**Background**

We supply machine builders who put together loading and grinding cells and fit our equipment into them. They need a floor-mounted six-axis industrial robot arm for handling, machine loading and grinding. The controller cabinet exists and stands apart from the arm.

**Goals**

- Payload 20 kg including gripper, its centre of mass up to 100 mm ahead of the tool face and 50 mm off the tool axis.
- Reach 1,723 mm from the first axis to the wrist centre.
- Speed at least 150°/s on axes 1 to 3, 300°/s on axes 4 and 5, and 450°/s on axis 6.
- Range at least ±150° on axis 1, ±160° on axis 4, ±110° on axis 5 and ±300° on axis 6.
- Repeatability ±0.1 mm.
- Compressed air and signals for the gripper, available on the arm beyond the third axis. The gripper must keep its air if the control voltage fails.
- The arm keeps its position reference with the cabinet off, during maintenance too.

**Constraints**

- 800 arms a year, at a manufacturing cost of about €9,000 each without the cabinet.
- Mass at most 260 kg.
- Floor plate 460 mm square, with four M16 anchors on a 320 mm square. Only what touches the floor must stay on it.
- Tool face to ISO 9409-1-50-4-M6.
- The cabinet runs on 400 V. It gives three-phase motor current, 24 V for brakes and 5 V for encoders. Air comes at 6 bar.
- On loss of power, every axis must hold the full payload in any pose.
- Duty is four cycles a minute in two shifts. The cables must last five years, about 4.8 million cycles.
- Coolant splash and grinding dust must stay out of gears and bearings.

## Design

**What the stretched arm asks of each axis**

The worst standing load comes with the lower arm level and the forearm in line with it. I divide the reach into 170 mm from J1 to J2, 780 mm to J3, and a forearm 758 mm long that sits 150 mm above J3: 170 + 780 + √(758² + 150²) = 1,723 mm. The tool face is 115 mm past the wrist centre.

With estimated masses for lower arm, elbow, forearm and wrist, J2 carries (47 × 0.35 + 28 × 0.85 + 11 × 1.38 + 4.5 × 1.59 + 20 × 1.77) × 9.81 = 961 N m. J3 carries about 314 N m. At J5 the payload's lever is √(215² + 50²) = 221 mm, so it needs 43 N m, and about 45 with the wrist. J4 sees much the same with the wrist bent square. J6 needs 20 × 9.81 × 0.05 = 9.8 N m.

**A plain chain, with one arm on one side**

A parallel linkage could move the J3 motor and reducer, about 18 kg, down to the turret. That saves 18 × 0.78 × 9.81 = 138 N m at J2, a seventh of its load, but adds a link and its bearings. One reducer carries the load without it, so I keep a plain serial chain.

The lower arm stands on one side of the turret and elbow. A fork would need a second cheek and bearing at both joints. Here both hub faces lie 85 mm from the J1 axis and look the same way, so one set-up machines them.

**The harness decides J1**

A motor on the J1 axis would be the simplest drive, but the leads would then have to wrap round the joint through 340°. I use a hollow cycloidal reducer with a fixed cable tube through it. The tube's 44 mm bore takes fifteen leads and an air hose, which fill about a third of it.

The motor therefore stands beside the axis. A 28-tooth pinion drives a 97-tooth wheel, and the reducer adds 36.75 to 1: 127 to 1 in all. The 2 kW motor gives 6.4 × 127 × 0.8 = 650 N m rated, within the reducer's 980. J1 has no standing load.

The spur pair comes before the reducer, which shrinks its play. With 0.08 mm of backlash at a 97 mm pitch radius, the wrist centre moves 0.08 / 97 / 36.75 × 1,723 = 0.04 mm. That allows gears hobbed in tempered 42CrMo4, with no hardening and grinding afterwards. The cost aim settles this choice.

**Shoulder and elbow drives**

J2 and J3 can have their motors on the axis, since the leads pass outside in a conduit. J2 has a 3 kW motor and a 129 to 1 cycloidal reducer: 9.8 × 129 × 0.8 = 1,010 N m rated and 2,695 at peak. J3's smaller unit gives 412 N m, enough for 314 but far too little for J2.

Twelve M12 screws on a 140 mm circle join the lower arm to J2. At peak each carries 2,695 / 0.07 / 12 = 3.2 kN. With 40 kN of clamp load and a friction of 0.12, each holds 4.8 kN.

**A wrist with its motors inside**

The J5 and J6 motors could sit behind the elbow and drive through concentric shafts and bevel gears. Placed in the forearm and wrist instead, they cost J2 only (1.5 × 1.38 + 1.1 × 1.56) × 9.81 = 37 N m. That is cheaper than the shafts and gears, so they go forward.

J4 to J6 use strain wave reducers for low play, rated 76, 52 and 22 N m at the joint. J4 is hollow, with a spur pair from a motor beside it. J5's motor lies across the forearm and drives by a toothed belt, because the wrist fills the middle of the fork, and the cover leaves no room for a 118 mm motor behind the reducer. Two 4 mm spring pins, 48 mm apart, take J5's peak of 107 N m at 2.2 kN each. The two J5 seats in the forearm are bored in line, coaxial within 0.02 mm.

**Iron below, aluminium above**

A kilogram in the base loads no drive, but at the elbow it costs J2 7.7 N m and at the wrist about 15. Base, turret and lower arm are therefore ductile iron, which is cheap and stiff. Elbow, forearm, wrist and their covers are A356 aluminium.

All are sand cast, most of them round cores. At 800 a year, dies for castings of this size would weigh on the cost aim, and the hollow shapes need cores anyway. Casting asks for 1.5° of draft on most walls, 2 to 3 mm of stock on the main machined faces, and rounded joins. The lower arm is a tube with 7 mm walls, open near its ends for the conduit and with a window in its inner side. The base's foot is 414 mm wide, with a rib from each anchor to the deck.

Brackets are laser-cut sheet. Cable tubes and the tool flange are turned from C45.

**Stops that give way first**

J1 has a steel dog that meets a lug on the base at ±171°. J2 and J3 strike acetal buffers 1.5° past their ranges. J2's peak torque and the stretched arm put (2,695 + 961) / 0.136 = 26.9 kN on about 280 mm² of buffer, 96 MPa. A test must show that it springs back; if not, it needs a larger face. A full-speed overrun is expected to crush a buffer or fold the dog, which is then changed; the castings should survive, as J1's lug bears 59 kN against 38, J2's 150 against 59 and J3's 55 against 39.

**Leads that twist and coil**

J1 twists its leads over at least 520 mm, so 170° is 327°/m. J4 has 480 mm, or 375°/m. To get these lengths, the leads are gripped low in the base and well inside the forearm.

J6's leads cross J5 as a flat cable 2 mm thick, coiled between a 40 mm drum and a 74 mm housing. It has room for 2.0 to 3.0 turns, and J5 uses 2.14 to 2.86. Every other motor lead runs unbroken from the base.

Air, a user socket and a bistable valve sit on the elbow. The valve stays where it is when the 24 V fails. The encoder backup board has two battery plugs, so the new pack goes on before the old one comes off.

**Building and servicing it**

The J1 reducer and wheel go into the turret first, and the turret then goes onto the base. J1 motor, J2 drive and lower arm follow. The elbow is built on a bench with its drives and bolted to the arm. The forearm comes complete with wrist, coil and belt. Harness, covers and connector plate come last, and the axes are then zeroed by their marks.

The connector plate draws out 250 mm with its leads on. The forearm's root screws face the wrist and need an angled key.

**Check against the brief**

- **Payload:** met for standing torque on every axis but J2, by estimated masses. J2 needs 961 of its 1,010 N m, which leaves 49 for the harness and grease on the arm and for J5's new brake and larger cover, so it is to be confirmed by weighing. The tilting moments on the reducers' main bearings, about 1,150 N m at J1, are still to be confirmed with their suppliers. How warm the motors run at four cycles a minute has to be worked out.
- **Reach:** met, 1,723 mm.
- **Speed:** met, at 180, 170, 185, 360, 360 and 550°/s (asked: 150, 300 and 450). J5 then runs its motor at its 6,000 rpm limit.
- **Range:** met, with ±170° on J1, ±180° on J4, ±130° on J5 and ±360° on J6, each with 20° or more to spare.
- **Repeatability:** to be tested.
- **Gripper air and signals:** met, at the elbow.
- **Position reference:** met with the cabinet off, for 5.2 Ah / 0.3 mA = 17,300 h on a battery, and through a battery change, but missed when an encoder lead is unplugged. That axis must then be zeroed again by its marks. All six motors need encoders that count turns without a battery; their price, their fit in the wrist and whether the cabinet reads them have to be worked out.
- **Cost:** not costed. Iron castings, unground gears and sheet brackets serve it, but quotes must be totalled against the €9,000 before release.
- **Mass:** not shown yet. The estimate is 235 kg of 260, so the first arm must be weighed, with J5's new brake.
- **Floor and tool faces:** met. The foot is 414 mm wide on a 460 mm plate, with 18 mm holes for M16 anchors on a 320 mm square; the tool face has four M6 threads on a 50 mm circle.
- **Supply:** met, with three-phase motors on the 540 V link that 400 V mains gives, 24 V brakes, 5 V encoders and 6 bar air.
- **Holding without power:** met while J5's belt is whole, but missed at J5 if it tears. J2's brake holds 22 × 129 = 2,838 N m, J3's 1,936, and those of J4 to J6 148, 150 and 75. J5's brake acts through the belt, so a torn belt would let the wrist drop. That brake must move onto the reducer's input shaft, with a switch at the belt that sets it when the belt tears; the left side cover has to grow to make room, and the belt must still come off with the brake in place.
- **Cable life:** to be tested. The flat cable is rated for 10 million bends, which covers only two a cycle, so J5's real bends must be counted and a tougher cable found if they exceed it. Robot leads are commonly rated for 180 to 360°/m of twist: J4's 375 needs a special cable, or a range nearer the ±160° asked.
- **Splash and dust:** to be tested. Lip seals and O-rings close the gears, but the J1 cable tube is open at the top, so fine dust can fall through it. Grinding dust can conduct and the motor contacts in the base carry 540 V, so a rubber sleeve encloses the leads from the tube's lower end to their grip in the base. It is cut 2 mm long and squeezed between the deck and the bracket. With the cabinet off and the connector plate drawn out, it is sucked clean through a plugged 16 mm hole at its foot; the test must also show how often.

The conduit is 1,350 mm long and the worst pose asks 1,335. Those 15 mm must be proved on the first arm in that pose, or the conduit made longer. One trade-off remains: with no junction block, changing one lead means threading it again down to the base.

I have yet to draw the J5 brake with its switch and the new encoders into the model that follows. The first protects people and the second is owed to the brief, so both hold up its release.

design.py (build123d, millimetres) builds the pieces and their assembly, and ends with product, the parts list, where each made piece names the folder of its shop programs. Its other words: bodies: what moves as one, the first standing still; joins: how the copies of a body hold; joints: a tree, each at 0 in the pose drawn; flexible: thin and springy; couples: gears, screws, belts and cables; cables: drawn only; order: each copy with the way it comes from, and how far; show: about six seconds of the product at work; stands: false if it is held, hung or bolted down; mounted: what a wall, door or bench holds; slack: loose by nature, but captive; in_place: wound, tied or threaded where it sits; yearly: how many are made in a year; spec: the ratings, loads, sizes and flows of such a product; drives: what moves each axis; tools: tool points with their payload; unit: two parts of one bought reducer or screw; tolerances: datums, sizes and fits that matter, by piece. Part 1 of 5:

FILE: design.py
"""Six-axis industrial robot arm: 20 kg payload, 1723 mm reach. +y is forward, +x the lower arm's side."""

import math
from bisect import bisect
from contextlib import contextmanager
from functools import cache
from itertools import accumulate

from build123d import *


# ---- Axes
SHOULDER_Y, SHOULDER_Z = 170, 505  # J2, from the middle of the floor face
ARM_LENGTH = 780  # J2 to J3
ELBOW_RISE = 150  # J3 to J4
FOREARM_LENGTH = 758  # J3 to the wrist centre
FLANGE_Y = 115  # wrist centre to the tool face

# ---- Shop standards
STOCK = 3  # on the faces of castings that are machined
DRAFT = 1.5
LEAD_IN = 0.6
DEBURR = 0.3  # the chamfer mill takes this off the cut edges that a hand meets; it isn't drawn
SLIP, GROUND_SLIP = 0.03, 0.02  # comes off spigots and shafts; the second is the middle of h7, to which the reducers are ground
PITCH = {3: 0.5, 4: 0.7, 5: 0.8, 6: 1, 8: 1.25, 10: 1.5, 12: 1.75}
CLEAR = {3: 3.4, 4: 4.5, 5: 5.5, 6: 6.6, 8: 9, 10: 11, 12: 13.5}
SINK = {3: 6.5, 4: 8, 5: 10, 6: 11, 8: 15, 10: 18, 12: 20}  # counterbores
HEAD = {3: (5.5, 2.5), 4: (7, 3), 5: (8.5, 4), 6: (10, 5), 8: (13, 6), 10: (16, 8), 12: (18, 10)}  # ISO 4762: head and key
REAM_STOCK = 0.2  # on the diameter
POINT = math.tan(math.radians(20))  # cone of a 140 degree drill
PLUG_M, PLUG_PITCH, PLUG_LENGTH = 10, 1, 8  # DIN 3852 ports of the grease plugs
TUBE_PRESS = 0.08  # on the ground ends of the cable tubes
GROOVE, SMALL_GROOVE = (2.7, 1.5), (2, 1.15)  # width and depth for O-ring cords of 2 and 1.5
FACE_RINGS = dict(J1=100, J2=112, J3=80, J4=52, J6=58)  # bores of O-rings; each lies inside its ring of screws, and the cord is 2
EARTH_SEAT = 22
MARK_WIDE, MARK_DEEP = 3, 1.5  # zero marks: at zero, one gauge key lies in both marks of an axis
EYE_M = 12  # for DIN 580 eye bolts, which are taken out after lifting

# ---- Base
FOOT_SIDE, FOOT_CORNER, FOOT_TOP = 414, 84, 20
PAD_HEIGHT, PAD_INSET, PAD_FROM = 4, 7, 110
ANCHOR_SQUARE, ANCHOR_HOLE, ANCHOR_SEAT = 320, 18, 32  # for M16 anchors
FLOOR_DOWELS = [(x, y) for x in (-180, 180) for y in (-126, 126)]
BELL = [(201, 14), (198, 42), (192, 79), (182, 116), (169, 153), (152, 187)]  # radius, height
BELL_WALL = 9
BOX_BLEND, BOSS_BLEND, BLOCK_BLEND = 14, 4, 8  # cast fillets round the box, and round the crown boss and stop blocks further up
SHOULDER_RING_Z, COLLAR_R, BASE_TOP, DECK_UNDER = 190, 133, 223, 197
BOX_HALF, BOX_REAR, BOX_LOW, BOX_TOP = 115, -228, 8, 183
PANEL_W, PANEL_H, PANEL_T, PANEL_CORNER, PANEL_Z = 226, 172, 3, 12, 95
PANEL_SCREWS = [(x, z) for x in (-102, 102) for z in (-76, 76)]
BOX_OPENING, BOX_CORNER = (192, 140), 22
GASKET_T, GASKET_WIDE, GASKET_SEAT = 3, 8, 2  # foam, squeezed into its seat by a third
FLOOR_COVER_D, FLOOR_COVER_T, FLOOR_COVER_Z, FLOOR_COVER_BOLTS = 403, 2, 10, (393, 4, 45)
FRONT_BOSS_TOP, LUG_HALF, LUG_R, LUG_LONG = 228, 14.5, 140, 26
REAR_LUG_TOP, REAR_LUG_REACH, REAR_LUG_CHAMFER, REAR_LUG_ROUND = 251, (125.5, 156), 4, 4  # it carries the zero mark and stops J1
DRAIN_Z, DRAIN_R, DRAIN_D = 207, 43, 9  # J1's grease leaves under the reducer, through the deck to the right
GRIP_Z, GRIP_T, GRIP_WIDTH = 80, 4, 60  # the bracket that grips the harness, low in the base
GRIP_FOOT, GRIP_WEB, GRIP_END, GRIP_SCREWS = -114, -84, 30, [(-102, -18), (-102, 18)]
SLEEVE_D, SLEEVE_BORE, SLEEVE_HOLE = 58, 48, 16  # round the leads, from the deck to that bracket: it keeps dust from the J1 tube off the contacts

# ---- J1: hollow cycloidal reducer, size 100C
J1_CASE_D, J1_SPIGOT_D, J1_SHAFT_D = 250, 206, 176
J1_SEAT_Z, RING_Z, TURRET_Z, J1_SPIGOT_TOP = 217, 282, 301, 309
J1_SHAFT_BOLTS, J1_CASE_BOLTS, RING_BOLTS = (140, 12), (230, 14), (272, 16)  # circle, count
J1_MODULE, J1_PINION_TEETH, J1_WHEEL_TEETH, J1_UNIT_RATIO = 2, 28, 97, 36.75
J1_GEAR_Z, J1_GEAR_FACE, J1_WHEEL_BOLTS, J1_GEAR_FLANGE = 320, 20, (94, 6), 108  # the screws pass beside the wheel's bearing
J1_TUBE_D, J1_TUBE_BORE, J1_TUBE_SEAT, J1_TUBE_TOP = 50, 44, 52, 370
DOG_T, DOG_R, DOG_BAR, DOG_STEM, DOG_LENGTH = 20, 126.5, (70, 14), 17, 50  # stop dog: inner face, bar, width of its stem
DOG_DOWEL, DOG_BUFFER, J1_STOP = (10, 28), (18, 18, 2), 171
BEARING = (60, 78, 10)  # 6812, at J1 and J5
BEARING_SEAT, J1_BEARING_SEAT = BEARING[1] - 0.02, BEARING[1] + 0.02  # at J1 the load stands still on the outer ring, which slides into its seat
J1_BEARING_Z, J1_SEAL = (275, 342), (50, 72, 8)
J1_SEAL_Z, J1_BOSS_TOP, PINION_FLOOR_Z = 353.5, 365, 317
J1_MOTOR_ANGLE, J1_PAD_Z, J1_PAD, J1_PAD_CORNER = 191.5, 381, (146, 36, 143), 12
J1_CENTRES = J1_MODULE * (J1_PINION_TEETH + J1_WHEEL_TEETH) / 2
J1_MOTOR = (J1_CENTRES * math.cos(math.radians(J1_MOTOR_ANGLE)), J1_CENTRES * math.sin(math.radians(J1_MOTOR_ANGLE)))

# ---- Turret
RIM_R, RIM_TOP, DECK_Z, DECK_R = 146, 326, 357, 122
SPINE_LEFT, SPINE_RIGHT, SPINE_FLARE = -39, 37, 20
CUP_ROWS = [(-106, 96), (-88, 104), (-62, 116), (-33, 126), (0, 130), (20, 129), (40, 126.5)]  # x, radius about J2
CUP_WALL = 9
CUP_MOUTH = [(SPINE_LEFT, -10), (-45, 35), (-62, 78), (-85, 140), (-96, 215), (-99, 320)]  # its edge in plan
GEAR_ROOM_R, GEAR_ROOM_TOP = 106, 344
J1_VENT_AT = (68, -62)  # in the roof of the gear room, which is filled until grease shows there
TOOLING_HOLES = [(104, 48), (66, -94), (-92, 68)]  # through the deck, for the fixture
BRACKET_Z, BRACKET_SCREWS = 363, [(101, -20), (101, 12)]
CROWN_BOSS_Y, CROWN_BOSS_Z, J2_LIP_R = 98, 623, 129  # the lip carries the zero mark of J2

# ---- J2 and J3: solid cycloidal reducers, sizes 110E and 40E; x along the joint
ARM_FACE, OUTPUT_FACE = 85, 88
J2 = dict(seat=54, flange=244, spigot=208, depth=28, output=182, case_bolts=(226, 16), case_m=10, out_bolts=(140, 12), out_m=12, motor=2, floor=108, hub=111, ratio=129)
J3 = dict(seat=60, flange=190, spigot=160, depth=28, output=136, case_bolts=(175, 16), case_m=8, out_bolts=(106, 12), out_m=10, motor=-15, floor=104, hub=85, ratio=121)
CASE_FLANGE_T, INPUT_SEAL, MOTOR_WALL = 13, (40, 62, 7), 18

# ---- Lower arm: height above J2, inner and outer x, half width
ARM_ROWS = [(15, 150, 238, 96), (55, 155, 245, 92), (115, 157, 252, 84), (170, 159, 256, 77), (225, 161, 259, 71), (280, 163, 259, 67), (335, 162, 259, 65),
            (390, 160, 258, 63), (445, 157, 255, 62), (500, 153, 250, 62), (555, 146, 244, 62), (615, 138, 236, 63), (655, 131, 229, 65), (705, 123, 219, 67), (765, 114, 205, 69)]
ARM_FULL, ARM_WALL = 3.6, 7
ARM_LOW_EDGE = [(180, -125), (185, -45), (199, 50), (236, 118), (254, 162), (268, 215)]  # where the tube opens for the harness: x, height
ARM_TOP_EDGE = [(245, 643), (222, 649), (190, 680), (170, 725), (158, 790), (143, 880)]
WINDOW_Z, WINDOW_SIZE = 282, (112, 76)
ARM_BOSS_Z, ARM_BOSS_X, ARM_BOSS_D, ARM_BOSS_SPAN = (228, 530), 261, 30, 56
BLOCK_HALF, J2_BLOCK, J3_BLOCK = 15, (68, 125, 147), (66, 97, 116)  # stop blocks: end x, inner and outer radius
BUFFER, BUFFER_FOOT, BUFFER_PROUD = (22, 20, 28), 8, 8  # a buffer in a step of each lug: radial, along x, long; under its screw; ahead of the lug
J2_STOPS, J3_STOPS, LUG_END, LUG_LENGTHS = (-156.5, 81.5), (-81.5, 161.5), 83, (52, 46)  # where the blocks touch their buffers
ARM_EYE_X, ARM_EYE_Z = 124, 88  # the boss on top, from J3
Z_BRACKET_SCREWS = [(-10, -33), (10, -33)]  # from J3

# ---- Elbow, about J3
BARREL = [(-140, 95), (-110, 101), (-80, 105), (-40, 109), (0, 110.5), (30, 109), (63, 102)]  # x, radius
BARREL_MOUTH = [(-150, 112), (-133, 88), (-113, 62), (-93, 15), (-84, -45), (-78, -120)]  # x, z
HEAD_WALL, HEAD_FRONT, BULGE_MIDDLE = 5.5, 196, 150
CREST_ROWS = [(-66, -20, 55, 26), (-28, -60, 104, 45), (22, -82, 152, 54), (55, -95, 190, 56), (88, -102, 240, 56), (145, -90, 280, 56), (195, -56, 290, 56),
              (222, -20, 285, 53), (239, 18, 275, 43), (249, 58, 260, 28), (254, 105, 235, 11)]  # z, rear, front, half width: chin, back and crown
CREST_FULL, DRUM_R = 4, 77
BULKHEAD_Y, BULKHEAD_HIGH, HEAD_POCKET_Y = 146, 140, 178  # the J4 drive's bulkhead; crown and chin are cored out past it
FEED_RIBS, FEED_RIB_R = [(-64, 68, 84), (-114, 46, 93)], (8, 12)  # from these places on the bulge's floor to the bulkhead: they feed the crotch with the barrel
BULGE_ROWS = [(-139, 25, 127, 168, 142), (-136, -10, 106, 187, 128), (-128, -40, 94, 202, 114), (-112, -58, 86, 209, 106), (-80, -72, 80, 213, 101), (-30, -84, 76, 217, 98)]  # x, rear, bottom, top, longest at
SIDE_PAD_X, SIDE_PAD_AT, SIDE_PAD_SIZE = 86, (118, 156), (100, 104)
COVER_TILT, COVER_FROM_J3, COVER_SEAT = 40, 120, 6
COVER_SCREWS = [(u, v) for u in (-42, 42) for v in (8, 212)]  # across, and up the slanted face
TOP_PAD, TOP_PAD_Y, TOP_PAD_Z, TOP_PAD_SCREWS = (62, 70), 156, 256, [(-20, 14), (20, 14)]
SIDE_WINDOW, SIDE_PLATE_T, SIDE_PLATE_SCREWS = (72, 80), 3, [(u, v) for u in (-41, 41) for v in (-43, 43)]
GLAND_AT, USER_SOCKET_AT, USER_AIR_AT = (-8, -13), (19, 24), (-20, 26)  # on the side plate
EXHAUST_AT = (25, -29)  # the valve blows off outside, ahead of the gland
VALVE_AT, VALVE_SIZE, VALVE_SCREWS = (7, 34, 114), (44, 18, 15), [(-17, 0), (17, 0)]  # on two posts under the cover
VALVE_PORTS, VALVE_PLUG = dict(exhaust=-12, supply=0, outlet=12), 31  # along its front
J3_LIP_X, J3_LIP_R = 60, 116  # under the barrel; it carries the zero mark of J3

# ---- J4: spur pair and hollow strain wave unit, size 32
J4_MODULE, J4_PINION_TEETH, J4_WHEEL_TEETH, J4_UNIT_RATIO = 1.5, 31, 61, 50  # the pinion passes through its motor's pilot bore
J4_CENTRES = J4_MODULE * (J4_PINION_TEETH + J4_WHEEL_TEETH) / 2
J4_MOTOR_Y, J4_FLOOR_Y, J4_GEAR_Y, J4_GEAR_FACE, J4_SEAT_Y = 160, 170, 176, 14, 208
J4_ROOM_D, J4_ADAPTER_D, J4_ADAPTER_T, J4_ADAPTER_BOLTS = 118, 88, 11, (77, 4)
J4_D, J4_PILOT_D, J4_CASE_L, J4_OUTPUT_D, J4_OUTPUT_L, J4_INPUT_D, J4_BORE = 144, 116, 34, 97, 39, 54, 37
J4_CASE_BOLTS, J4_OUT_BOLTS, J4_IN_BOLTS, J4_PLATE_CIRCLE = (131, 12), (72, 12), (46, 6), 134
J4_PLATE_R, J4_LOBE, J4_LOBE_SCREWS = 76, (122, 108, 30), [(-102, -44), (-102, 44)]  # lobe: reach, height, corner
J4_TUBE_D, J4_TUBE_BORE, J4_TUBE_REAR, J4_SEAL, J4_SEAL_Y = 35, 29, 144, (35, 52, 7), 151
ROOT_RING_D, ROOT_Y, ROOT_D, ROOT_T, ROOT_SPIGOT, ROOT_BOLTS = 154, 262, 140, 11, 88, (124, 12)
ROOT_PIN = (0, -ROOT_BOLTS[0] / 2)  # clocks the forearm to the ring with the zero mark

# ---- Forearm, about the wrist centre
NECK = [(56, -490), (50.5, -473), (49, -452), (56, -317)]  # radius, y: an arc, then a cone
POD_REAR, POD_HIGH_AT, POD_HALF, NOSE_R = -340, -190, 62, 56.5
POD_CROWN = [(0, 0, 0), (34, 0.9, 1.5), (70, 2.2, 8), (84, 5, 24), (94, 14, 55), (100, 24, 120)]  # x, fall of the outline, retreat of its rear end
SIDE_X, SEAM_Y, FORK_HALF, THROAT_Y, FOREARM_WALL, SIDE_COVER_WALL = 70, -280, 48, -108, 6, 3.5
SIDE_OPENING = (-275, -122, 33)  # from, to, half height
POD_ROOM_X, SHOULDER_ROOM = 57, [(45, -327, 48), (66, -322, 47), (79, -306, 42)]  # the hollow behind each cover: x, rear end, half height
SIDE_COVER_SCREWS = [(y, way * z) for y, z in ((-268, 51), (-96, 51), (27.3, 38.6)) for way in (-1, 1)]

# ---- J5: belt and full-length strain wave unit, size 20
J5_D, J5_BODY_D, J5_SEAT_X, J5_CASE_BOLTS, J5_UNIT_RATIO = 88, 70, 62, (79, 12), 100
J5_BACK_X, J5_FACE_X, J5_OUTPUT_D, J5_OUT_BOLTS = 81, 41, 56, (36, 8)  # the unit's back, and its output face, sunk in the wrist's cheek
J5_PINS, J5_PIN, J5_PIN_DEEP = [(0, -24), (0, 24)], (4, 16), 7  # spring pins, which carry the peak torque without the screws' friction
J5_MOTOR_Y, J5_PLATE_X, J5_PLATE_T, J5_BELT_X = -160, 64, 4, 88
BELT_PITCH, BELT_WIDTH, PULLEY_TEETH = 5, 9, 20
J5_PLATE_SCREWS = [(y, z) for y in (-22, 22) for z in (-39, 39)]
JACK_Y, JACK_SCREWS = -222, [(0, -39), (0, 39)]
J5_BEARING_X, J5_RING_SPIGOT, J5_RING_BORE, J5_RING_BOLTS, J5_HEAD_X = 52, 59, 46, (53, 6), 36
J5_RING_FLOAT, J5_DATUM_D, J5_IN_LINE = 0.3, 12, 0.02  # the ring is centred by its bearing before its screws are tightened; the wrist's datum hole; coaxiality

# ---- The coil that takes the J6 leads over J5, under the right cover; heights from the cover's face
FLAT_CABLE, COIL_TURNS = (2, 7), 2.5  # thickness, and the width of each of its two tails, which lie side by side
COIL_DRUM_D, COIL_BORE, COIL_WALL, COIL_LID, COIL_WEB, COIL_EAR, MOULD_DRAFT = 40, 74, 2.5, 2, 1.8, 3, 1
COIL_ROUND = COIL_WALL / 2  # inside corners of the housing; outside, the lid's thickness more
COIL_FOOT, COIL_FLOOR, COIL_HIGH, COIL_SPIGOT = -2, 3, 18, 14  # the ring's end; the cable's lane; the drum's length in the ring
COIL_EXIT, COIL_GRIP, COIL_GRIP_AT = 230, 8, (35.5, -30)  # angle at which the cable leaves the wall; its grommet, from there
COIL_TAIL, COIL_TAIL_HALF, COIL_SOCKET_AT, COIL_THREAD = -96, 30, (14, 10), 16  # the frame that holds its two sockets
COIL_SOCKET_TAIL, COIL_PLUG_TAIL, J6_TAILS = 19, 50, (-6, 6)  # the tails' places in the drum's grommet
COIL_SCREWS, DRUM_SCREWS = [(-44, -39), (-44, 39)], (J5_RING_BOLTS[0], 2, 30)

# ---- Wrist and J6
WRIST_HALF, WRIST_R, WRIST_NOSE, WRIST_NOSE_HALF = 46, 53, 61, 47
WRIST_FRONT, WRIST_ROOM, LEAD_CHANNEL = 56, 63, (39, 11)  # the adapter's seat; the motor's room; reach and width of the way for its sockets
J6_D, J6_BODY_D, J6_CASE_L, J6_OUTPUT_Y, J6_UNIT_RATIO = 82, 73, 34, 101, 50
J6_ADAPTER_D, J6_ADAPTER_T, J6_RING_Z = 84, 8, 2.5  # the adapter is the wrist's lid, with an O-ring in its rim
J6_CIRCLE, J6_OUT_BOLTS = 74, (50, 8)
TOOL_D, TOOL_BOLTS, TOOL_RECESS, TOOL_PIN = 63, (50, 4), 31.5, 6  # ISO 9409-1-50-4-M6

# ---- Harness and panel fittings
CONDUIT_D = 40
LOW_CLAMP_AT, LOW_CLAMP_TURN, BRACKET_T = (211, -100), -30, 5
LOW_CLAMP, TOP_CLAMP = dict(half=44, rise=41, wide=38, span=48), dict(half=31, rise=31, wide=31, span=44)
TOP_CLAMP_X, SWIVEL_T, Z_BRACKET_T = 165, 6, 5  # the upper clamp turns on its foot, about J3
J1_LEADS = {"J1 power": (9, -9.5, -3), "J1 encoder": (6, -0.5, -2.5), "J2 power": (9, -5, -14.5), "J2 encoder": (6, -12.5, -11), "J3 power": (9, 13.5, 6.5), "J3 encoder": (6, 7.5, -14.5),
            "J4 power": (6, 14.5, -8), "J4 encoder": (5, 17, -1), "J5 power": (6, 7.5, -7.5), "J5 encoder": (5, 1, -9), "J6 power": (6, 0, 4.5), "J6 encoder": (5, 6.5, 2.5),
            "signals": (7, 4, 13.5), "valve": (4, -6.5, 4.5), "air": (6, -4.5, 11.5), "earth": (4, 2, -17.5)}  # diameter, and place in the J1 tube
ARM_LEADS = {"J3 power": (2.5, 7.5), "J3 encoder": (5.5, -11), "J4 power": (11, -5), "J4 encoder": (10, 1.5), "J5 power": (-0.5, -7), "J5 encoder": (-5.5, -11.5), "J6 power": (-6.5, -2.5),
             "J6 encoder": (0, -0.5), "signals": (-6.5, 10), "valve": (-12, -5), "air": (-11, 4)}  # places in the inserts of the low clamp and the gland
GLAND_BORE, GLAND_INSERT_L, INSERT_GRIP, EARTH_SIDE = 33, 18, 14, -24.5
CLIP_WIDE, CLIP_BAND, CLIP_LINER, CLIP_TOP = 12, 0.8, 1.5, 1.8  # P-clips
J1_CLIP, J4_CLIP = [dict(d=d, screw=screw, lined=lined, rise=d / 2 + CLIP_LINER + CLIP_BAND) for d, screw, lined in ((18, 15, 297), (14, 14, 292))]
J1_CLIP_AT, J1_CLIP_TURN = (-70, 63, 359), 82  # on a pad of the turret's deck
TURRET_LEADS = {"J1 power": (-4.5, 0), "J2 power": (4.5, 0), "J1 encoder": (0, 6), "J2 encoder": (0, -6)}  # places in their clips
WRIST_LEADS = {"J5 power": (-3, 0), "J6 power": (3, 0), "J5 encoder": (0, 4.6), "J6 encoder": (0, -4.6)}
J4_GRIP_Y, J4_GRIP_SPREAD, J4_GRIP_WIDTH, J4_GRIP_END = -269, 1.5, 40, -20  # the bracket that grips the wrist's leads in the forearm
J4_GRIP_FOOT, J4_GRIP_SCREWS = (20, 90), [(-248, -39.5), (-248, 39.5)]
J3_LEADS, LEAD_WAY_D, LEAD_WAY_HALF = ((9, -5), (6, 5)), 26, 8  # diameter, and place in their grommet
GROMMET_L = 12
POWER_AT, SIGNAL_AT, IO_AT, AIR_AT = (-72, 1), (-11, 1), (38, -10), (84, -10)  # on the connector plate
POWER_L, SIGNAL_L, IO_SCREWS = 93, 73, [(u, v) for u in (-12.3, 12.3) for v in (-12.3, 12.3)]  # housings 16B and 10B; shell size 16
BOARD_AT, BOARD_SIZE, BOARD_HOLES = (56, 38), (68, 46), [(u, v) for u in (-30, 30) for v in (-19, 19)]
BOARD_IN, BOARD_SPARE, BOARD_OUT = (12, -18), (12, -10), (-8, 14)  # its plugs
BATTERY_AT, BATTERY_HOLES, STANDOFF_H = (52, -46), [(-32, 0), (32, 0)], 8

# ---- The ways of the leads
PANEL_LEADS = [(POWER_AT, 0, {"J1 power": (12, 35), "J2 power": (12, -35), "J3 power": (-8, 15), "J4 power": (-8, -32), "J5 power": (-4, -14), "J6 power": (-10, 35), "earth": (0, -34), "base earth": (0, 36)}),
               (SIGNAL_AT, 0, {"J1 encoder": (-9, -18), "J2 encoder": (10, 18), "J3 encoder": (-12, 14), "J4 encoder": (-1, 14), "J5 encoder": (10, -16), "J6 encoder": (3, -12), "backup": (8, 26)}),
               (IO_AT, 12, {"signals": (-4, 5), "valve": (2, 6)}), (AIR_AT, 14, {"air": (0, 0)})]  # a socket, the length of its tail, and the places of its leads
SERVICE_LOOP = [(-10, -228, 96), (-35, -65, 70), (-104, 1, 38), (-116, 85, 48), (-40, 109, 45), (-8, 72, 31), (0, 20, 40)]  # bundles, by their middles
TO_J1_CLIP = [(-10, 0, 372), (-9, -6, 432), (-6, 32, 457), (-5, 73, 434), (-11, 78, 402), (-21, 72, 385)]
TO_LOW_CLAMP = [(5, 0, 372), (48, -10, 424), (62, -19, 424), (97, -74, 390), (115, -118, 397), (156, -141, 415)]
TO_J4_CLIP = [(77, 110, 143), (42, 80, 170), (40, 67, 183), (27, -3, 207), (21, -27, 197), (8, -35, 169)]
BASE_EARTH_WAY = [(-70, -110, 125), (-120, 10, 95), (-105, 100, 88), (-55, 95, 105), (-52, 20, 135)]
TURRET_WAYS = {"J1 power": [(-137, 61, 372), (-202, 56, 374), (-245, 1, 376), (-234, -114, 414), (-247, -132, 453)], "J2 power": [(-96, 76, 366), (-106, 88, 360)],
               "J1 encoder": [(-130, 62, 363), (-190, 52, 364), (-231, 9, 366), (-228, -109, 445), (-235, -122, 530)], "J2 encoder": [(-154, 74, 387)],
               "earth": [(12, -22, 390), (42, -36, 390), (81, -56, 378), (120, -90, 379), (158, -116, 401)]}
ELBOW_WAYS = {"J3 power": [(31, 97, 148), (-9, 53, 164), (-39, 13, 155), (-65, -16, 134)], "J3 encoder": [(38, 99, 166), (-9, 53, 183), (-30, 30, 180), (-64, -4, 141)],
              "J4 power": [(33, 115, 167), (-8, 99, 186), (-31, 91, 170)], "J4 encoder": [(35, 104, 157), (6, 83, 177), (-27, 58, 177)],
              "signals": [(24, 107, 131), (9, 121, 148), (18, 136, 172)], "valve": [(51, 87, 134)], "air": [(31, 85, 129)],
              "outlet": [(22, 72, 131), (39, 93, 166)], "exhaust": [(10, 91, 122), (41, 128, 125)]}
J3_LOOPS = {"J3 power": [(-111, -32, 76), (-143, -56, 67), (-166, -103, 54), (-168, -113, -40), (-142, -105, -120)], "J3 encoder": [(-113, -22, 78), (-146, -36, 72), (-174, -79, 10), (-201, -94, -72)]}
FOREARM_WAYS = {"J6 power": [(42, -210, -6), (58, -193, -9)], "J6 encoder": [(31, -217, 10), (57, -193, 12)]}
COIL_LANES, COIL_STEP, COIL_BEND, COIL_FOLDS = (7, 14), 45, 12, ([(-7, 7, 7), (-7, 3, 5)], [(-5, 5, 13), (-4, 3, 12)])  # heights of the tails; the bend into the drum's hub, and their folds there

# ---- Servo motors: frame, pilot, bolt circle, screw, shaft, shaft length, key; the large ones are ordered with a short shaft
BIG = dict(frame=130, pilot=110, circle=145, m=8, shaft=22, out=45, key=(6, 25), key_at=28, flange=13)
SMALL = dict(frame=60, pilot=50, circle=70, m=4, shaft=14, out=30, key=(5, 12), key_at=23.5, flange=6)
BIG_STATOR, BIG_BRAKE, BIG_LENGTH = 135, 177, 220  # from the flange to the end of each section
POWER_PLUG, ENCODER_PLUG = (151, -112), (112, -200)  # their elbows, from the axis and the flange
J4_MOTOR_L, J5_MOTOR_L, J6_MOTOR_L = 138, 118, 90


# ================================================================ Modelling aids

def across_x(x, y=0, z=0, way=1):
    """A face at x that looks along way; on it, u runs along y."""
    return Plane((x, y, z), (0, 1, 0), (way, 0, 0))


def across_y(y, x=0, z=0, way=1):
    """A face at y that looks along way; on it, u runs along x."""
    return Plane((x, y, z), (1, 0, 0), (0, way, 0))


def across_z(z, x=0, y=0, way=1):
    return Plane((x, y, z), (1, 0, 0), (0, 0, way))


def circle_of(d, count, start=0):
    return [(d / 2 * math.cos(a), d / 2 * math.sin(a)) for a in (math.radians(start + 360 * k / count) for k in range(count))]


def flipped(points):
    """The same points, for a face whose v runs the other way."""
    return [(u, -v) for u, v in points]


def spots(plane, points, lift=0):
    return [plane.location * Pos(u, v, lift) for u, v in points]


def turned(profile, plane=Plane.XY):
    """A solid of revolution about the plane's normal from (radius, height) corners."""
    face = Face(Wire.make_polygon([(r, 0, z) for r, z in profile]))
    return Solid.revolve(face, 360, Axis.Z).moved(plane.location)


def rod(plane, d, start, end):
    return Solid.make_cylinder(d / 2, end - start, plane.offset(start))


def rounded_rect(w, h, r, at=(0, 0)):
    with BuildSketch() as outline:
        with Locations(at):
            RectangleRounded(w, h, r) if r else Rectangle(w, h)
    return outline.face()


def slab(plane, face, start, end):
    return Solid.extrude(face.moved(plane.offset(start).location), plane.z_dir * (end - start))


def lug(plane, w, h, r, height, draft=DRAFT):
    """A drafted pad that stands on the plane."""
    corner = max(r, height * math.tan(math.radians(draft)) + 1)
    return Solid.extrude_taper(rounded_rect(w, h, corner), (0, 0, height), draft).moved(plane.location)


def prism(plane, corners, r, height):
    """A drafted pad with any outline, whose corners run anticlockwise."""
    with BuildSketch() as outline:
        Polygon(*corners, align=None)
        fillet(outline.vertices(), r)
    return Solid.extrude_taper(outline.face(), (0, 0, height), DRAFT).moved(plane.location)


def blended(one, other, radius, front=math.inf, beyond=-math.inf):
    """Two bodies joined, with a fillet where they meet behind y = front and beyond an x."""
    both, skins = (one + other).solid(), [b.shells()[0] for b in (one, other)]
    box = other.bounding_box()
    near = lambda p: p.Y < front - 0.5 and p.X > beyond and all(lo - 0.1 <= v <= hi + 0.1 for lo, v, hi in zip(box.min, p, box.max))
    return both.fillet(radius, [e for e in both.edges() if near(e @ 0.5) and all(s.distance_to(e @ 0.5) < 0.02 for s in skins)])


def swept_round(points, plane):
    """A solid of revolution about the plane's normal, through a smooth line of (radius, height) points."""
    line = [Vector(r, 0, z) for r, z in points]
    ends = Wire.make_polygon([line[-1], (0, 0, line[-1].Z), (0, 0, line[0].Z), line[0]], close=False)
    return Solid.revolve(Face(Wire([Edge.make_spline(line), *ends.edges()])), 360, Axis.Z).moved(plane.location)


def section(x, y0, y1, z0, z1, n, mid, slope):
    """The outline across X at x: y0 to y1 wide at height mid, z0 to z1 high. n: 2 is an ellipse, 6 nearly square; (above, below) if they differ."""
    y, half, edges = (y0 + y1) / 2, (y1 - y0) / 2, []
    for high, power in zip((z1 - mid, z0 - mid), n if isinstance(n, tuple) else (n, n)):
        lean = slope * abs(high)
        turns = [k * math.pi / 400 for k in range(401)]
        rise = [abs(math.sin(t)) ** (2 / power) if 0 < k < 400 else 0 for k, t in enumerate(turns)]
        fine = [Vector(x, y + (half - lean * r) * math.copysign(abs(math.cos(t)) ** (2 / power), math.cos(t)), mid + high * r) for t, r in zip(turns, rise)]
        run = [0, *accumulate((b - a).length for a, b in zip(fine, fine[1:]))]
        marks = [(bisect(run, s := run[-1] * k / 16) - 1, s) for k in range(1, 16)]
        points = [fine[0], *(fine[i] + (fine[i + 1] - fine[i]) * ((s - run[i]) / (run[i + 1] - run[i])) for i, s in marks), fine[-1]]
        ways = [Vector(0, -lean, way * high).normalized() * (run[-1] / 16) for way in (1, -1)]
        edges.append(Edge.make_spline(points, ways, parameters=list(range(17)), scale=False))
    return Wire(edges)


def even(rows, count):
    """Rows of numbers at even steps, on curves that pass through the given ones and never overshoot them."""
    steps = [math.hypot(b[0] - a[0], max(abs(v - u) for u, v in zip(a[1:], b[1:]))) for a, b in zip(rows, rows[1:])]
    rates = [[(v - u) / h for u, v in zip(a, b)] for a, b, h in zip(rows, rows[1:], steps)]
    slopes = [rates[0], *([2 * p * q / (p + q) if p * q > 0 else 0 for p, q in zip(a, b)] for a, b in zip(rates, rates[1:])), rates[-1]]
    out = []
    for i in range(count):
        s, k = i * sum(steps) / (count - 1), 0
        while k < len(steps) - 1 and s > steps[k]:
            s, k = s - steps[k], k + 1
        t, h = s / steps[k], steps[k]
        out.append([(1 + 2 * t) * (1 - t) ** 2 * a + t * (1 - t) ** 2 * h * p + t * t * (3 - 2 * t) * b + t * t * (t - 1) * h * q
                    for a, b, p, q in zip(rows[k], rows[k + 1], slopes[k], slopes[k + 1])])
    return out


def body(rows, n, at=Plane.XY, draft=0, count=14):
    """A smooth solid along X through rows (x, y0, y1, z0, z1, mid)."""
    return Solid.make_loft([section(*r[:5], n, r[5], math.tan(math.radians(draft))).moved(at.location) for r in even(rows, count)])


# ================================================================ Machined features
# Each one is noted in FEATURES, from which the programs are written.

FEATURES = []


@contextmanager
def machining():
    """The features in the block are cut from the part that is being built."""
    FEATURES.clear()
    yield
    add([tool for feature in FEATURES for tool in feature["tools"]], mode=Mode.SUBTRACT)


def machine(kind, plane, tools, **sizes):
    FEATURES.append(dict(kind=kind, plane=plane, tools=tools if isinstance(tools, list) else [tools], **sizes))


def ring_face(name, plane, d, inner, over=25):
    """A flat round face, from the hole that is there out to d."""
    machine("ring", plane, rod(plane, d, 0, over), name=name, d=d, inner=inner, over=over)


def back_faced(name, plane, d, inner, width=6):
    """The far side of a flange, cut from round its edge."""
    machine("back", plane, turned([(inner / 2, 0), (d / 2 + 1, 0), (d / 2 + 1, -width), (inner / 2, -width)], plane), name=name, d=d, inner=inner, width=width)


def faced(name, plane, w, h, stock=STOCK):
    """A flat face, open on all sides, within w x h."""
    machine("face", plane, slab(plane, rounded_rect(w, h, 0), 0, stock + 2), name=name, w=w, h=h)


def pocket(name, plane, outline, depth, over=0, cutter=18):
    """A flat floor inside an outline, depth below the plane; over is the metal that may stand above the plane."""
    machine("pocket", plane, slab(plane, outline, -depth, over + 0.5), name=name, outline=outline, depth=depth, over=over, cutter=cutter)


def stepped(name, plane, long, wide, high):
    """A floor and one wall, which runs along u; the other three sides are open."""
    machine("step", plane, slab(plane, rounded_rect(long, wide + 4, 0, (0, wide / 2 + 2)), 0, high + 1), name=name, long=long, wide=wide, high=high)


def mark_outline(long, turn=0):
    return rounded_rect(long, MARK_WIDE, 1.4).moved(Rot(0, 0, turn))


def zero_mark(plane, long, turn=0, deep=MARK_DEEP):
    """A notch along u, or turned to run along v."""
    pocket("zero mark", plane, mark_outline(long, turn), deep, over=1.5, cutter=2.5)


def bored(name, plane, d, depth, fit=False, over=0, through=False, chamfer_mill=10, in_line=False):
    """A round seat. A fit is H7 and has a lead-in. One that is in line with another is brought to size from its far end, together with that one."""
    mouth = [(d / 2, -LEAD_IN), (d / 2 + LEAD_IN, 0), (d / 2 + LEAD_IN, 0.01), (0, 0.01)] if fit else [(d / 2, over + 0.5), (0, over + 0.5)]
    machine("bore", plane, turned([(0, -depth), (d / 2, -depth), *mouth], plane), name=name, d=d, depth=depth, fit=fit, over=over, through=through, chamfer_mill=chamfer_mill, in_line=in_line)
    if in_line:
        machine("line", Plane(plane.offset(-depth).location * Rot(180, 0, 0)), [], name=name, d=d, depth=depth)


def drilled(name, plane, points, d, depth, sink=None, over=0, ream=False):
    """Plain holes; sink is a counterbore's diameter and depth."""
    mouth = [(d / 2, -sink[1]), (sink[0] / 2, -sink[1]), (sink[0] / 2, over + 0.5)] if sink else [(d / 2, over + 0.5)]
    r = (d - REAM_STOCK) / 2
    tip = [(0, -depth - 1 - r * POINT), (r, -depth - 1), (r, -depth)] if ream else [(0, -depth - d / 2 * POINT)]
    tool = turned([*tip, (d / 2, -depth), *mouth, (0, over + 0.5)])
    machine("hole", plane, [tool.moved(p) for p in spots(plane, points)], name=name, points=points, d=d, depth=depth, sink=sink, over=over, ream=ream)


def spot_faced(name, plane, points, d, over):
    """Flat seats for heads, through the metal that stands above the plane."""
    machine("hole", plane, [rod(Plane(p), d, 0, over + 0.5) for p in spots(plane, points)], name=name, points=points, d=0, depth=0, sink=(d, 0), over=over, ream=False)


def tapped(name, plane, points, m, depth, pitch=None):
    """Threads, drilled three pitches deeper."""
    pitch = pitch or PITCH[m]
    core, deep = round(m - pitch + 0.01, 1), depth + 3 * pitch
    tool = turned([(0, -deep - core / 2 * POINT), (core / 2, -deep), (core / 2, -depth), (m / 2, -depth), (m / 2, 0.01), (0, 0.01)])
    machine("thread", plane, [tool.moved(p) for p in spots(plane, points)], name=name, points=points, m=m, pitch=pitch, core=core, depth=depth, deep=deep)


# ================================================================ Skins of the castings, with their machining stock

def rear_lug():
    """A post whose flanks lie flat on the dog's pads and run out in a round. It bears 59 kN at its top edge before it bends."""
    (inner, outer), c = REAR_LUG_REACH, REAR_LUG_CHAMFER
    side = [(LUG_HALF - c, -outer), (LUG_HALF, c - outer), (LUG_HALF, -inner)]
    flank = Rot(0, 0, 180 - J1_STOP) * across_y(0, -DOG_STEM / 2 - DOG_BUFFER[2], FRONT_BOSS_TOP, -1).location * Rot(0, 0, DRAFT)
    room = slab(Plane(flank), rounded_rect(40, 60, REAR_LUG_ROUND, (20, 30)), inner - 10, outer + 10)
    with BuildPart() as post:
        add(prism(across_z(180), [*side, *[(-x, y) for x, y in side[::-1]]], 3, REAR_LUG_TOP - 180))
        add([room, room.mirror(Plane.YZ)], mode=Mode.SUBTRACT)
    return post.part


@cache
def base_skin():
    slope = math.tan(math.radians(DRAFT))
    bell = swept_round([(202, -8), *BELL, (130, 222)], Plane.XY)  # longer than it stays
    with BuildPart() as collar:
        with BuildSketch(Plane.XZ):
            with BuildLine():
                RadiusArc(BELL[-1], (146, SHOULDER_RING_Z), -8)
                Line((146, SHOULDER_RING_Z), (142, SHOULDER_RING_Z + 0.5))
                RadiusArc((142, SHOULDER_RING_Z + 0.5), (COLLAR_R + 0.6, 205), 24)
                Polyline((COLLAR_R + 0.6, 205), (COLLAR_R, BASE_TOP + STOCK), (0, BASE_TOP + STOCK), (0, BELL[-1][1]), BELL[-1])
            make_face()
        revolve(axis=Axis.Z)
    with BuildPart() as box:
        with BuildSketch(across_y(-75, way=-1)):
            wide = BOX_HALF + (BOX_TOP - BOX_LOW) * slope / 2
            Polygon((-wide - 2, BOX_LOW), (wide + 2, BOX_LOW), (BOX_HALF, SHOULDER_RING_Z - 1), (-BOX_HALF, SHOULDER_RING_Z - 1), align=None)
            fillet(vertices().group_by(Axis.Y)[-1], PANEL_CORNER)
        with BuildSketch(across_y(BOX_REAR - STOCK, way=-1)):
            Polygon((-wide, BOX_LOW), (wide, BOX_LOW), (BOX_HALF - 1.5, BOX_TOP), (-BOX_HALF + 1.5, BOX_TOP), align=None)
            fillet(vertices().group_by(Axis.Y)[-1], PANEL_CORNER)
        loft(ruled=True)
    with BuildPart() as skin:
        add(blended(bell, box.part.solid(), BOX_BLEND))
        split(bisect_by=across_z(BELL[0][1]), keep=Keep.TOP)
        split(bisect_by=across_z(BELL[-1][1]), keep=Keep.BOTTOM)
        add([collar.part, box.part])
        with BuildPart() as foot:
            add(lug(across_z(PAD_HEIGHT), FOOT_SIDE, FOOT_SIDE, FOOT_CORNER, FOOT_TOP - PAD_HEIGHT))
            fillet(foot.edges().group_by(Axis.Z)[-1], 3)
        side = FOOT_SIDE / 2 - PAD_INSET - PAD_FROM
        for u, v in circle_of((2 * PAD_FROM + side) * math.sqrt(2), 4, 45):
            with BuildSketch(across_z(PAD_HEIGHT)) as pad:
                with Locations((u, v)):
                    Rectangle(side, side)
                fillet(pad.vertices().sort_by_distance((0, 0, 0))[-1], FOOT_CORNER - PAD_INSET)
                fillet(pad.vertices().sort_by_distance((0, 0, 0))[0], 20)
            extrude(amount=-PAD_HEIGHT - STOCK, taper=5)
        add([lug(across_z(180, y=LUG_R), 2 * LUG_HALF, LUG_LONG, 6, FRONT_BOSS_TOP - 180), rear_lug()])
    return skin.part


def cup_outline(x, r, wall=0):
    """The turret's shell across x: a barrel round J2, with a back that runs down to the rim of the disc."""
    r, reach = r - wall, math.sqrt(RIM_R ** 2 - (0.92 * x) ** 2)
    centre, low = Vector(x, SHOULDER_Y, SHOULDER_Z), RIM_TOP - 8
    rear, front = Vector(x, 1.5 - reach + 1.3 * wall, RIM_TOP + 4), Vector(x, reach - 18 - 1.6 * wall, RIM_TOP + 4)
    touch = []
    for foot, way in ((rear, -1), (front, 1)):
        d = foot - centre
        a = math.atan2(d.Z, d.Y) + way * math.acos(r / d.length)
        touch.append(centre + Vector(0, math.cos(a), math.sin(a)) * r)
    corners = [touch[1], front, Vector(x, front.Y, low), Vector(x, rear.Y, low), rear, touch[0]]
    arc = Edge.make_three_point_arc(touch[0], centre + Vector(0, 0.6, 0.8) * r, touch[1])
    return Wire([arc, *(Edge.make_line(a, b) for a, b in zip(corners, corners[1:]))])


@cache
def turret_mouth():
    """What is cut off the turret's shell on the motors' side."""
    with BuildPart() as mouth:
        with BuildSketch(across_z(DECK_Z)):
            with BuildLine():
                Spline(*CUP_MOUTH, tangents=((0, 1), (0, 1)))
                Polyline(CUP_MOUTH[-1], (-260, CUP_MOUTH[-1][1]), (-260, -200), (SPINE_LEFT, -200), CUP_MOUTH[0])
            make_face()
        extrude(amount=320)
        fillet([e for e in mouth.edges().group_by(Axis.Z)[0] if e.center().X > -120], SPINE_FLARE)
    return mouth.part


def motor_pad():
    root, (wide, high, long) = across_x(-52, J1_MOTOR[1], J1_PAD_Z - 12.5, -1), J1_PAD
    near, far = wide / 2 + 0.3, wide / 2 + 0.3 - long * math.tan(math.radians(DRAFT))
    with BuildPart() as pad:
        add(lug(root, wide, high, 5, long))
        with BuildSketch(Plane(root.origin)):
            Polygon((1, -near), (1, near), (-long - 0.3, far), (-long - 0.3, -far), align=None)
            fillet(vertices().group_by(Axis.X)[0], J1_PAD_CORNER)
        extrude(amount=high, both=True, mode=Mode.INTERSECT)
    return pad.part


J1_CLIP_SEAT = Plane(Pos(*J1_CLIP_AT) * Rot(0, 0, J1_CLIP_TURN))


def clip_pad():
    return lug(Plane(J1_CLIP_SEAT.location * Pos(8, 0, -4)), 32, 18, 5, 4)


def stop_lug(stop, block, way, start, long):
    """The lug that a stop block meets, turning in the sense of way, when it lies along the stop's u."""
    _, inner, outer = block
    near, wall = BLOCK_HALF + BUFFER_PROUD, BLOCK_HALF + BUFFER[2]
    far, rim = near + long, inner + BUFFER[0] + 3
    corners = [(inner - 10, near), (rim, near), (rim, wall), (math.sqrt((rim + 8) ** 2 - far ** 2), far), (math.sqrt((inner - 8) ** 2 - far ** 2), far)]
    return prism(Plane(stop * Pos(0, 0, start)), [(u, way * v) for u, v in corners[::way]], 3, LUG_END - start)


def buffer_seat(stop, block, way):
    """The wall of the step in a lug, looking at the block; v runs along the joint."""
    wall = Plane((block[1] + BUFFER[0] / 2, way * (BLOCK_HALF + BUFFER[2]), LUG_END - BUFFER[1] / 2), (way, 0, 0), (0, -way, 0))
    return Plane(stop * wall.location)


J2_LUGS = [(across_x(0, SHOULDER_Y, SHOULDER_Z).location * Rot(0, 0, 90 + stop), J2_BLOCK, way) for stop, way in zip(J2_STOPS, (-1, 1))]
J3_LUGS = [(across_x(0).location * Rot(0, 0, -90 - stop), J3_BLOCK, way) for stop, way in zip(J3_STOPS, (1, -1))]


@cache
def j2_lugs():
    return [stop_lug(*place, 20, LUG_LENGTHS[0]) for place in J2_LUGS]


J1_INLET, J1_OUTLET, J1_VENT = across_x(J1_MOTOR[0] - 48, J1_MOTOR[1], 323, -1), across_x(RIM_R + 1, z=316), across_z(DECK_Z - 2, *J1_VENT_AT)

@cache
def turret_skin():
    axis = across_x(0, SHOULDER_Y, SHOULDER_Z)
    mx, my = J1_MOTOR
    with BuildPart() as right:
        add(slab(across_y(0, way=-1), rounded_rect(300, 400, SPINE_FLARE, (SPINE_RIGHT + 150, DECK_Z + 200)), -340, 200))
    with BuildPart() as skin:
        add(turned([(0, TURRET_Z - STOCK), (RIM_R, TURRET_Z - STOCK), (RIM_R, RIM_TOP), (2 * DECK_R - RIM_R, 2 * DECK_Z - RIM_TOP), (0, 2 * DECK_Z - RIM_TOP)]))
        lifting_boss = turned([(0, -30), (15, -30), (14, 2), (0, 2)], across_z(CROWN_BOSS_Z, y=CROWN_BOSS_Y))
        add(blended(Solid.make_loft([cup_outline(x, r) for x, r in CUP_ROWS]), lifting_boss, BOSS_BLEND))
        add([turret_mouth(), right.part], mode=Mode.SUBTRACT)
        add(lug(across_x(-140, SHOULDER_Y - 6, 362, 1), 134, 64, 20, 52, 3), mode=Mode.SUBTRACT)  # room for the J2 motor's plug, and for its lead
        add(lug(across_x(-140, 95, 364), 60, 40, 10, 43, 3), mode=Mode.SUBTRACT)
        add(turned([(0, 10), (128.5, 10), (127.5, J2["seat"] + STOCK), (0, J2["seat"] + STOCK)], axis))
        # pad of the J1 motor, and the pinion's housing under it
        add([motor_pad(), clip_pad()])
        with BuildPart() as housing:
            for z, r in ((311, 44), (325, 45), (354, 64)):
                with BuildSketch(across_z(z, mx + 20, my)):
                    SlotCenterToCenter(40, 2 * r)
            loft(ruled=True)
        add([turned([(0, -12), (10, -12), (8.5, 1), (0, 1)], plane) for plane in (J1_INLET, J1_OUTLET)])
        # stop lugs and zero lip of J2, zero boss of J1, foot of the harness bracket
        add(j2_lugs())
        add(lug(across_x(0, SHOULDER_Y, SHOULDER_Z + J2_LIP_R - 4.5), 26, 12, 3, J2["seat"] + STOCK))
        add(lug(across_y(-RIM_R + 6, z=TURRET_Z + 8, way=-1), 33, 17, 4, 10))
        add(lug(across_z(DECK_Z - 8, BRACKET_SCREWS[0][0], -4), 30, 58, 8, BRACKET_Z + STOCK - DECK_Z + 8))
    return skin.part


ALONG_ARM = Plane((0, 0, 0), (0, 0, 1), (0, 1, 0))


def arm_tube(wall=0):
    return body([(t, x0 + wall, x1 - wall, wall - w, w - wall, 0) for t, x0, x1, w in ARM_ROWS], ARM_FULL, ALONG_ARM, DRAFT + 1, 18)


@cache
def arm_skin():
    hubs = [turned([(0, ARM_FACE - STOCK), (j["hub"], ARM_FACE - STOCK), (j["hub"], 290), (0, 290)], Plane((0, 0, z), (0, 0, way), (1, 0, 0)))
            for j, z, way in ((J2, 0, -1), (J3, ARM_LENGTH, 1))]
    blocks = ((J2_BLOCK, J2["hub"], 0, 1, 170), (J3_BLOCK, J3["hub"], ARM_LENGTH, -1, 145))
    arm = blended(blended(arm_tube(), hubs[0], 16), hubs[1], 16)
    for (_, _, outer), hub, z, way, root in blocks:  # the stop blocks' roots
        front, back = [lug(across_y(0, (ARM_FACE + 2 + root) / 2, z + way * (hub - 6 + outer) / 2, side), root - ARM_FACE - 2, outer - hub + 6, 2, BLOCK_HALF + STOCK) for side in (1, -1)]
        arm = blended(arm, (front + back).solid(), BLOCK_BLEND, beyond=ARM_FACE + 5)
    with BuildPart() as skin:
        add(arm)
        for edge, far in ((ARM_LOW_EDGE, -125), (ARM_TOP_EDGE[::-1], 880)):
            with BuildSketch(Plane.XZ):
                with BuildLine():
                    Spline(*edge)
                    Polyline(edge[-1], (300, edge[-1][1]), (300, far), edge[0])
                make_face()
            extrude(amount=130, both=True, mode=Mode.SUBTRACT)
        # stop blocks, and pads for the user's hoses
        for (end, inner, outer), _, z, way, _ in blocks:
            for side in (-1, 1):
                add(lug(across_y(0, (end - STOCK + 100) / 2, z + way * (inner + outer - 0.4) / 2, side), 100 - end + STOCK, outer - inner - 0.4, 2, BLOCK_HALF + STOCK))
        for z in ARM_BOSS_Z:
            with BuildSketch(across_x(232, z=z)):
                SlotCenterToCenter(ARM_BOSS_SPAN, ARM_BOSS_D)
            extrude(amount=ARM_BOSS_X + STOCK - 232)
        add(turned([(0, -11), (15.5, -11), (15.2, -0.5), (13, 1.5), (0, 2)], across_z(ARM_LENGTH + ARM_EYE_Z, ARM_EYE_X)))
    return skin.part


COVER_FACE = Plane((0, -COVER_FROM_J3 * math.sin(math.radians(COVER_TILT)), COVER_FROM_J3 * math.cos(math.radians(COVER_TILT))), (1, 0, 0),
                   (0, -math.sin(math.radians(COVER_TILT)), math.cos(math.radians(COVER_TILT))))


def crest(wall=0):
    top = CREST_ROWS[-1][0]
    rows = [(z - wall * max(z / top, 0) ** 4, rear + wall, front - 1.3 * wall, (w - wall * (1 - max(z / top, 0) ** 12))) for z, rear, front, w in CREST_ROWS]
    return body([(z, rear, front, -w, w, 0) for z, rear, front, w in rows], CREST_FULL, Plane((0, 0, 0), (0, 0, 1), (-1, 0, 0)), DRAFT, 16)


def bulge(wall=0):
    outer = BULGE_ROWS[0][0]
    rows = [(x + wall * (x - BULGE_ROWS[-1][0]) / (outer - BULGE_ROWS[-1][0]), rear + wall, 2 * BULGE_MIDDLE - rear - wall, low + wall, top - wall, mid) for x, rear, low, top, mid in BULGE_ROWS]
    return body(rows, (2.7, 5), count=10)


def barrel():
    """The elbow's drum round J3, longer than it stays."""
    rows = [(-180, 86), *BARREL, (105, 88)]
    return swept_round([(r, x) for x, r in rows], Plane((0, 0, 0), (0, 0, -1), (1, 0, 0)))


@cache
def head_skin():
    """Barrel, crest and the bulge round the J4 motor: the elbow below the slanted face, the cover above it."""
    front = HEAD_FRONT + STOCK
    main, side = [b.split(across_y(front), Keep.BOTTOM).solid() for b in (blended(barrel(), crest(), 14), bulge())]
    return blended(main, side, 4, front)


@cache
def elbow_skin():
    with BuildPart() as skin:
        add(head_skin())
        add(turned([(0, 95), (48, 95), (DRUM_R - 1, 160), (DRUM_R, HEAD_FRONT + STOCK + 0.5), (0, HEAD_FRONT + STOCK + 0.5)], across_y(0, z=ELBOW_RISE)))
        add(rod(across_x(0), 250, J3["seat"] + STOCK, 120), mode=Mode.SUBTRACT)
        with BuildSketch(Plane((21, -130, 0), (1, 0, 0), (0, -1, 0))):
            with BuildLine():
                Spline(*BARREL_MOUTH)
                Polyline(BARREL_MOUTH[-1], (-220, BARREL_MOUTH[-1][1]), (-220, BARREL_MOUTH[0][1]), BARREL_MOUTH[0])
            make_face()
        extrude(amount=266, dir=(-0.22, 1, 0), mode=Mode.SUBTRACT)
        split(bisect_by=across_x(BARREL[0][0] - 1), keep=Keep.TOP)
        add(lug(across_x(40, *SIDE_PAD_AT), SIDE_PAD_SIZE[0] + 18, SIDE_PAD_SIZE[1] + 18, 18, SIDE_PAD_X + STOCK - 40, 10))
        add(lug(across_z(TOP_PAD_Z - 18, y=TOP_PAD_Y), TOP_PAD[0] + 1, TOP_PAD[1] + 1, 6, 18 + STOCK))
        add([stop_lug(*place, 35, LUG_LENGTHS[1]) for place in J3_LUGS])
        with BuildSketch(Plane.XZ):  # zero lip of J3
            Polygon((J3_LIP_X - 14, -100), (J3_LIP_X - 2, -J3_LIP_R), (J3_LIP_X + STOCK, -J3_LIP_R), (J3_LIP_X + STOCK, -100), align=None)
        extrude(amount=12, both=True)
    return skin.part


def pod_outline(x, fall, retreat):
    """The forearm and its covers across x: round about J5, highest at the J5 motor, blunt at the neck."""
    r, half, rear = NOSE_R - fall, POD_HALF - fall, POD_REAR + fall + retreat
    corner = 0.42 * half
    top = [Vector(x, 0, r), Vector(x, POD_HIGH_AT + retreat / 2, half), Vector(x, rear + corner, half - 1.5), Vector(x, rear + 1, half - 1.5 - corner)]
    low = [Vector(p.X, p.Y, -p.Z) for p in top]
    edges = [Edge.make_three_point_arc(low[0], Vector(x, r, 0), top[0])]
    for (a, b, c, d), up in ((top, 1), (low, -1)):
        edges.append(Edge.make_spline([a, b, c, d, Vector(x, rear, 0)], [(0, -1, 0.06 * up), (0, -1, 0), (0, -1, -0.03 * up), (0, -0.05, -up), (0, 0, -up)]))
    return Wire(edges)


@cache
def pod():
    rows = [(-x, fall, retreat) for x, fall, retreat in POD_CROWN[:0:-1]] + POD_CROWN
    return Solid.make_loft([pod_outline(*row) for row in even(rows, 19)])


@cache
def forearm_skin():
    root, along = ROOT_Y - FOREARM_LENGTH, Plane((0, 0, 0), (0, 0, 1), (0, 1, 0))
    with BuildPart() as neck:
        with BuildSketch(Plane.XY):
            with BuildLine():
                ThreePointArc(*NECK[:3])
                Polyline(*NECK[2:], (0, NECK[-1][1]), (0, NECK[0][1]), NECK[0])
            make_face()
        revolve(axis=Axis.Y)
    with BuildPart() as skin:
        add(blended(neck.part.solid(), pod(), 10))
        add(turned([(0, root - STOCK - 3), (ROOT_D / 2, root - STOCK), (ROOT_D / 2, root + ROOT_T + 1.6), (NECK[0][0] + 2, root + ROOT_T + 2.4), (NECK[2][0], root + ROOT_T + 13), (0, root + ROOT_T + 13)], along))  # a cone at the neck, so the screw seat leaves no square step
        for way in (-1, 1):  # the covers' room
            side = Face(Wire.make_polygon([(way * x, y, -80) for x, y in ((SIDE_X + STOCK, 80), (SIDE_X + STOCK, SEAM_Y + STOCK), (110, SEAM_Y + STOCK - 1), (110, 80))]))
            add(Solid.extrude(side, (0, 0, 160)), mode=Mode.SUBTRACT)
    return skin.part


@cache
def wrist_skin():
    with BuildPart() as half:
        with BuildSketch(across_x(0)):
            with BuildLine():
                lean = (WRIST_R - WRIST_NOSE_HALF) / WRIST_NOSE
                top, end = (WRIST_R * math.sin(lean), WRIST_R * math.cos(lean)), (WRIST_NOSE + 20, WRIST_NOSE_HALF - 20 * lean)
                ThreePointArc(top, (-WRIST_R, 0), (top[0], -top[1]))
                Polyline(top, end, (end[0], -end[1]), (top[0], -top[1]))
            make_face()
        extrude(amount=WRIST_HALF + 2, taper=DRAFT)
        fillet([e for e in half.edges().group_by(Axis.X)[-1] if e.center().Y < WRIST_NOSE], 10)
        split(bisect_by=across_y(WRIST_NOSE + STOCK), keep=Keep.BOTTOM)
        mirror(about=Plane.YZ)
    return half.part


# ================================================================ Castings: the room inside each, and its machining

J2_AXIS, J3_AXIS = (SHOULDER_Y, SHOULDER_Z), (0, 0)
ANCHORS = circle_of(ANCHOR_SQUARE * math.sqrt(2), 4, 45)
BOX_FACE = across_y(BOX_REAR, z=PANEL_Z, way=-1)
RING_SCREWS = circle_of(*RING_BOLTS, J1_MOTOR_ANGLE)[1:]  # none under the pinion
DOG_SCREWS = RING_SCREWS[10:12]  # the two at the front
TURRET_SCREWS = [p for p in RING_SCREWS if p not in DOG_SCREWS]
J4_PLATE_SCREWS = [p for k, p in enumerate(circle_of(J4_PLATE_CIRCLE, 12, 15)) if k not in (2, 5, 6, 9)] + J4_LOBE_SCREWS
J4_DOWELS = [p for k, p in enumerate(circle_of(J4_PLATE_CIRCLE, 12, 15)) if k in (2, 9)]
J6_SCREWS = circle_of(J6_CIRCLE, 4, 15) + circle_of(J6_CIRCLE, 4, -15)
J6_PIN = (0, J6_CIRCLE / 2)
BRACKET_FOOT = across_z(BRACKET_Z)
SIDE_PAD = across_x(SIDE_PAD_X, *SIDE_PAD_AT)
VALVE_SEAT = across_z(VALVE_AT[2], *VALVE_AT[:2])
J4_CLIP_SEAT = across_z(ELBOW_RISE - J4_CLIP["rise"])  # it holds its leads on the axis of J4
GRIP_SEAT = Plane((0, 0, DECK_UNDER + 2), (0, -1, 0), (0, 0, -1))
J1_DRAIN = across_x(COLLAR_R - 6, z=DRAIN_Z)
J2_PLUG = across_x(J2["motor"] + 6, SHOULDER_Y - 85, SHOULDER_Z - 31, -1)  # beside the motor
HUB_PLUGS = [across_x(J2["floor"]), across_x(J3["floor"], -24, ARM_LENGTH + 24)]  # in the lower arm, the upper one beside the clamp
BASE_EARTH, ARM_EARTH = Plane((-45, 0, DECK_UNDER + 2), (-1, 0, 0), (0, 0, -1)), Plane((J2["floor"], 0, 32), (0, 0, 1), (1, 0, 0))
LEAD_WAY = Plane(Pos(-88, -22, 101) * Rot(0, 210, 0) * Rot(0, 0, 90))  # for the J3 motor's leads
ELBOW_PLUG_TILTS = (63, 255)
ELBOW_PLUGS = [Plane(Rot(tilt, 0, 0) * Pos(33, 0, 107)) for tilt in ELBOW_PLUG_TILTS]
J4_DRAIN = across_x(DRUM_R - 4, 185, ELBOW_RISE)  # beyond the wheel
BLOCK_TIPS = [(J2_BLOCK, sum(J2_BLOCK[1:]) / 2), (J3_BLOCK, ARM_LENGTH - sum(J3_BLOCK[1:]) / 2)]  # with their heights
BLOCK_FLANKS = [across_y(way * BLOCK_HALF, ARM_FACE, z, way) for _, z in BLOCK_TIPS for way in (-1, 1)]


def motor_holes(motor):
    return circle_of(motor["circle"], 4, 45)


def plug_hole(plane, depth, threaded=PLUG_LENGTH + 2, d=6):
    """A grease way with the seat and thread of its plug."""
    drilled("grease way", plane, [(0, 0)], d, depth, sink=(16, 0), over=8)
    tapped("grease plug", plane, [(0, 0)], PLUG_M, threaded, PLUG_PITCH)


def buffer_steps(lugs):
    """Each buffer lies on the floor of its step, and is screwed to the wall."""
    for seat in [buffer_seat(*place) for place in lugs]:
        stepped("buffer step", Plane(seat.origin - seat.y_dir * BUFFER[1] / 2, -seat.x_dir, seat.y_dir), 2 * BUFFER[0], BUFFER[2] - BUFFER_PROUD, BUFFER[1])
        tapped("buffer screws", seat, [(0, 0)], 4, 9)
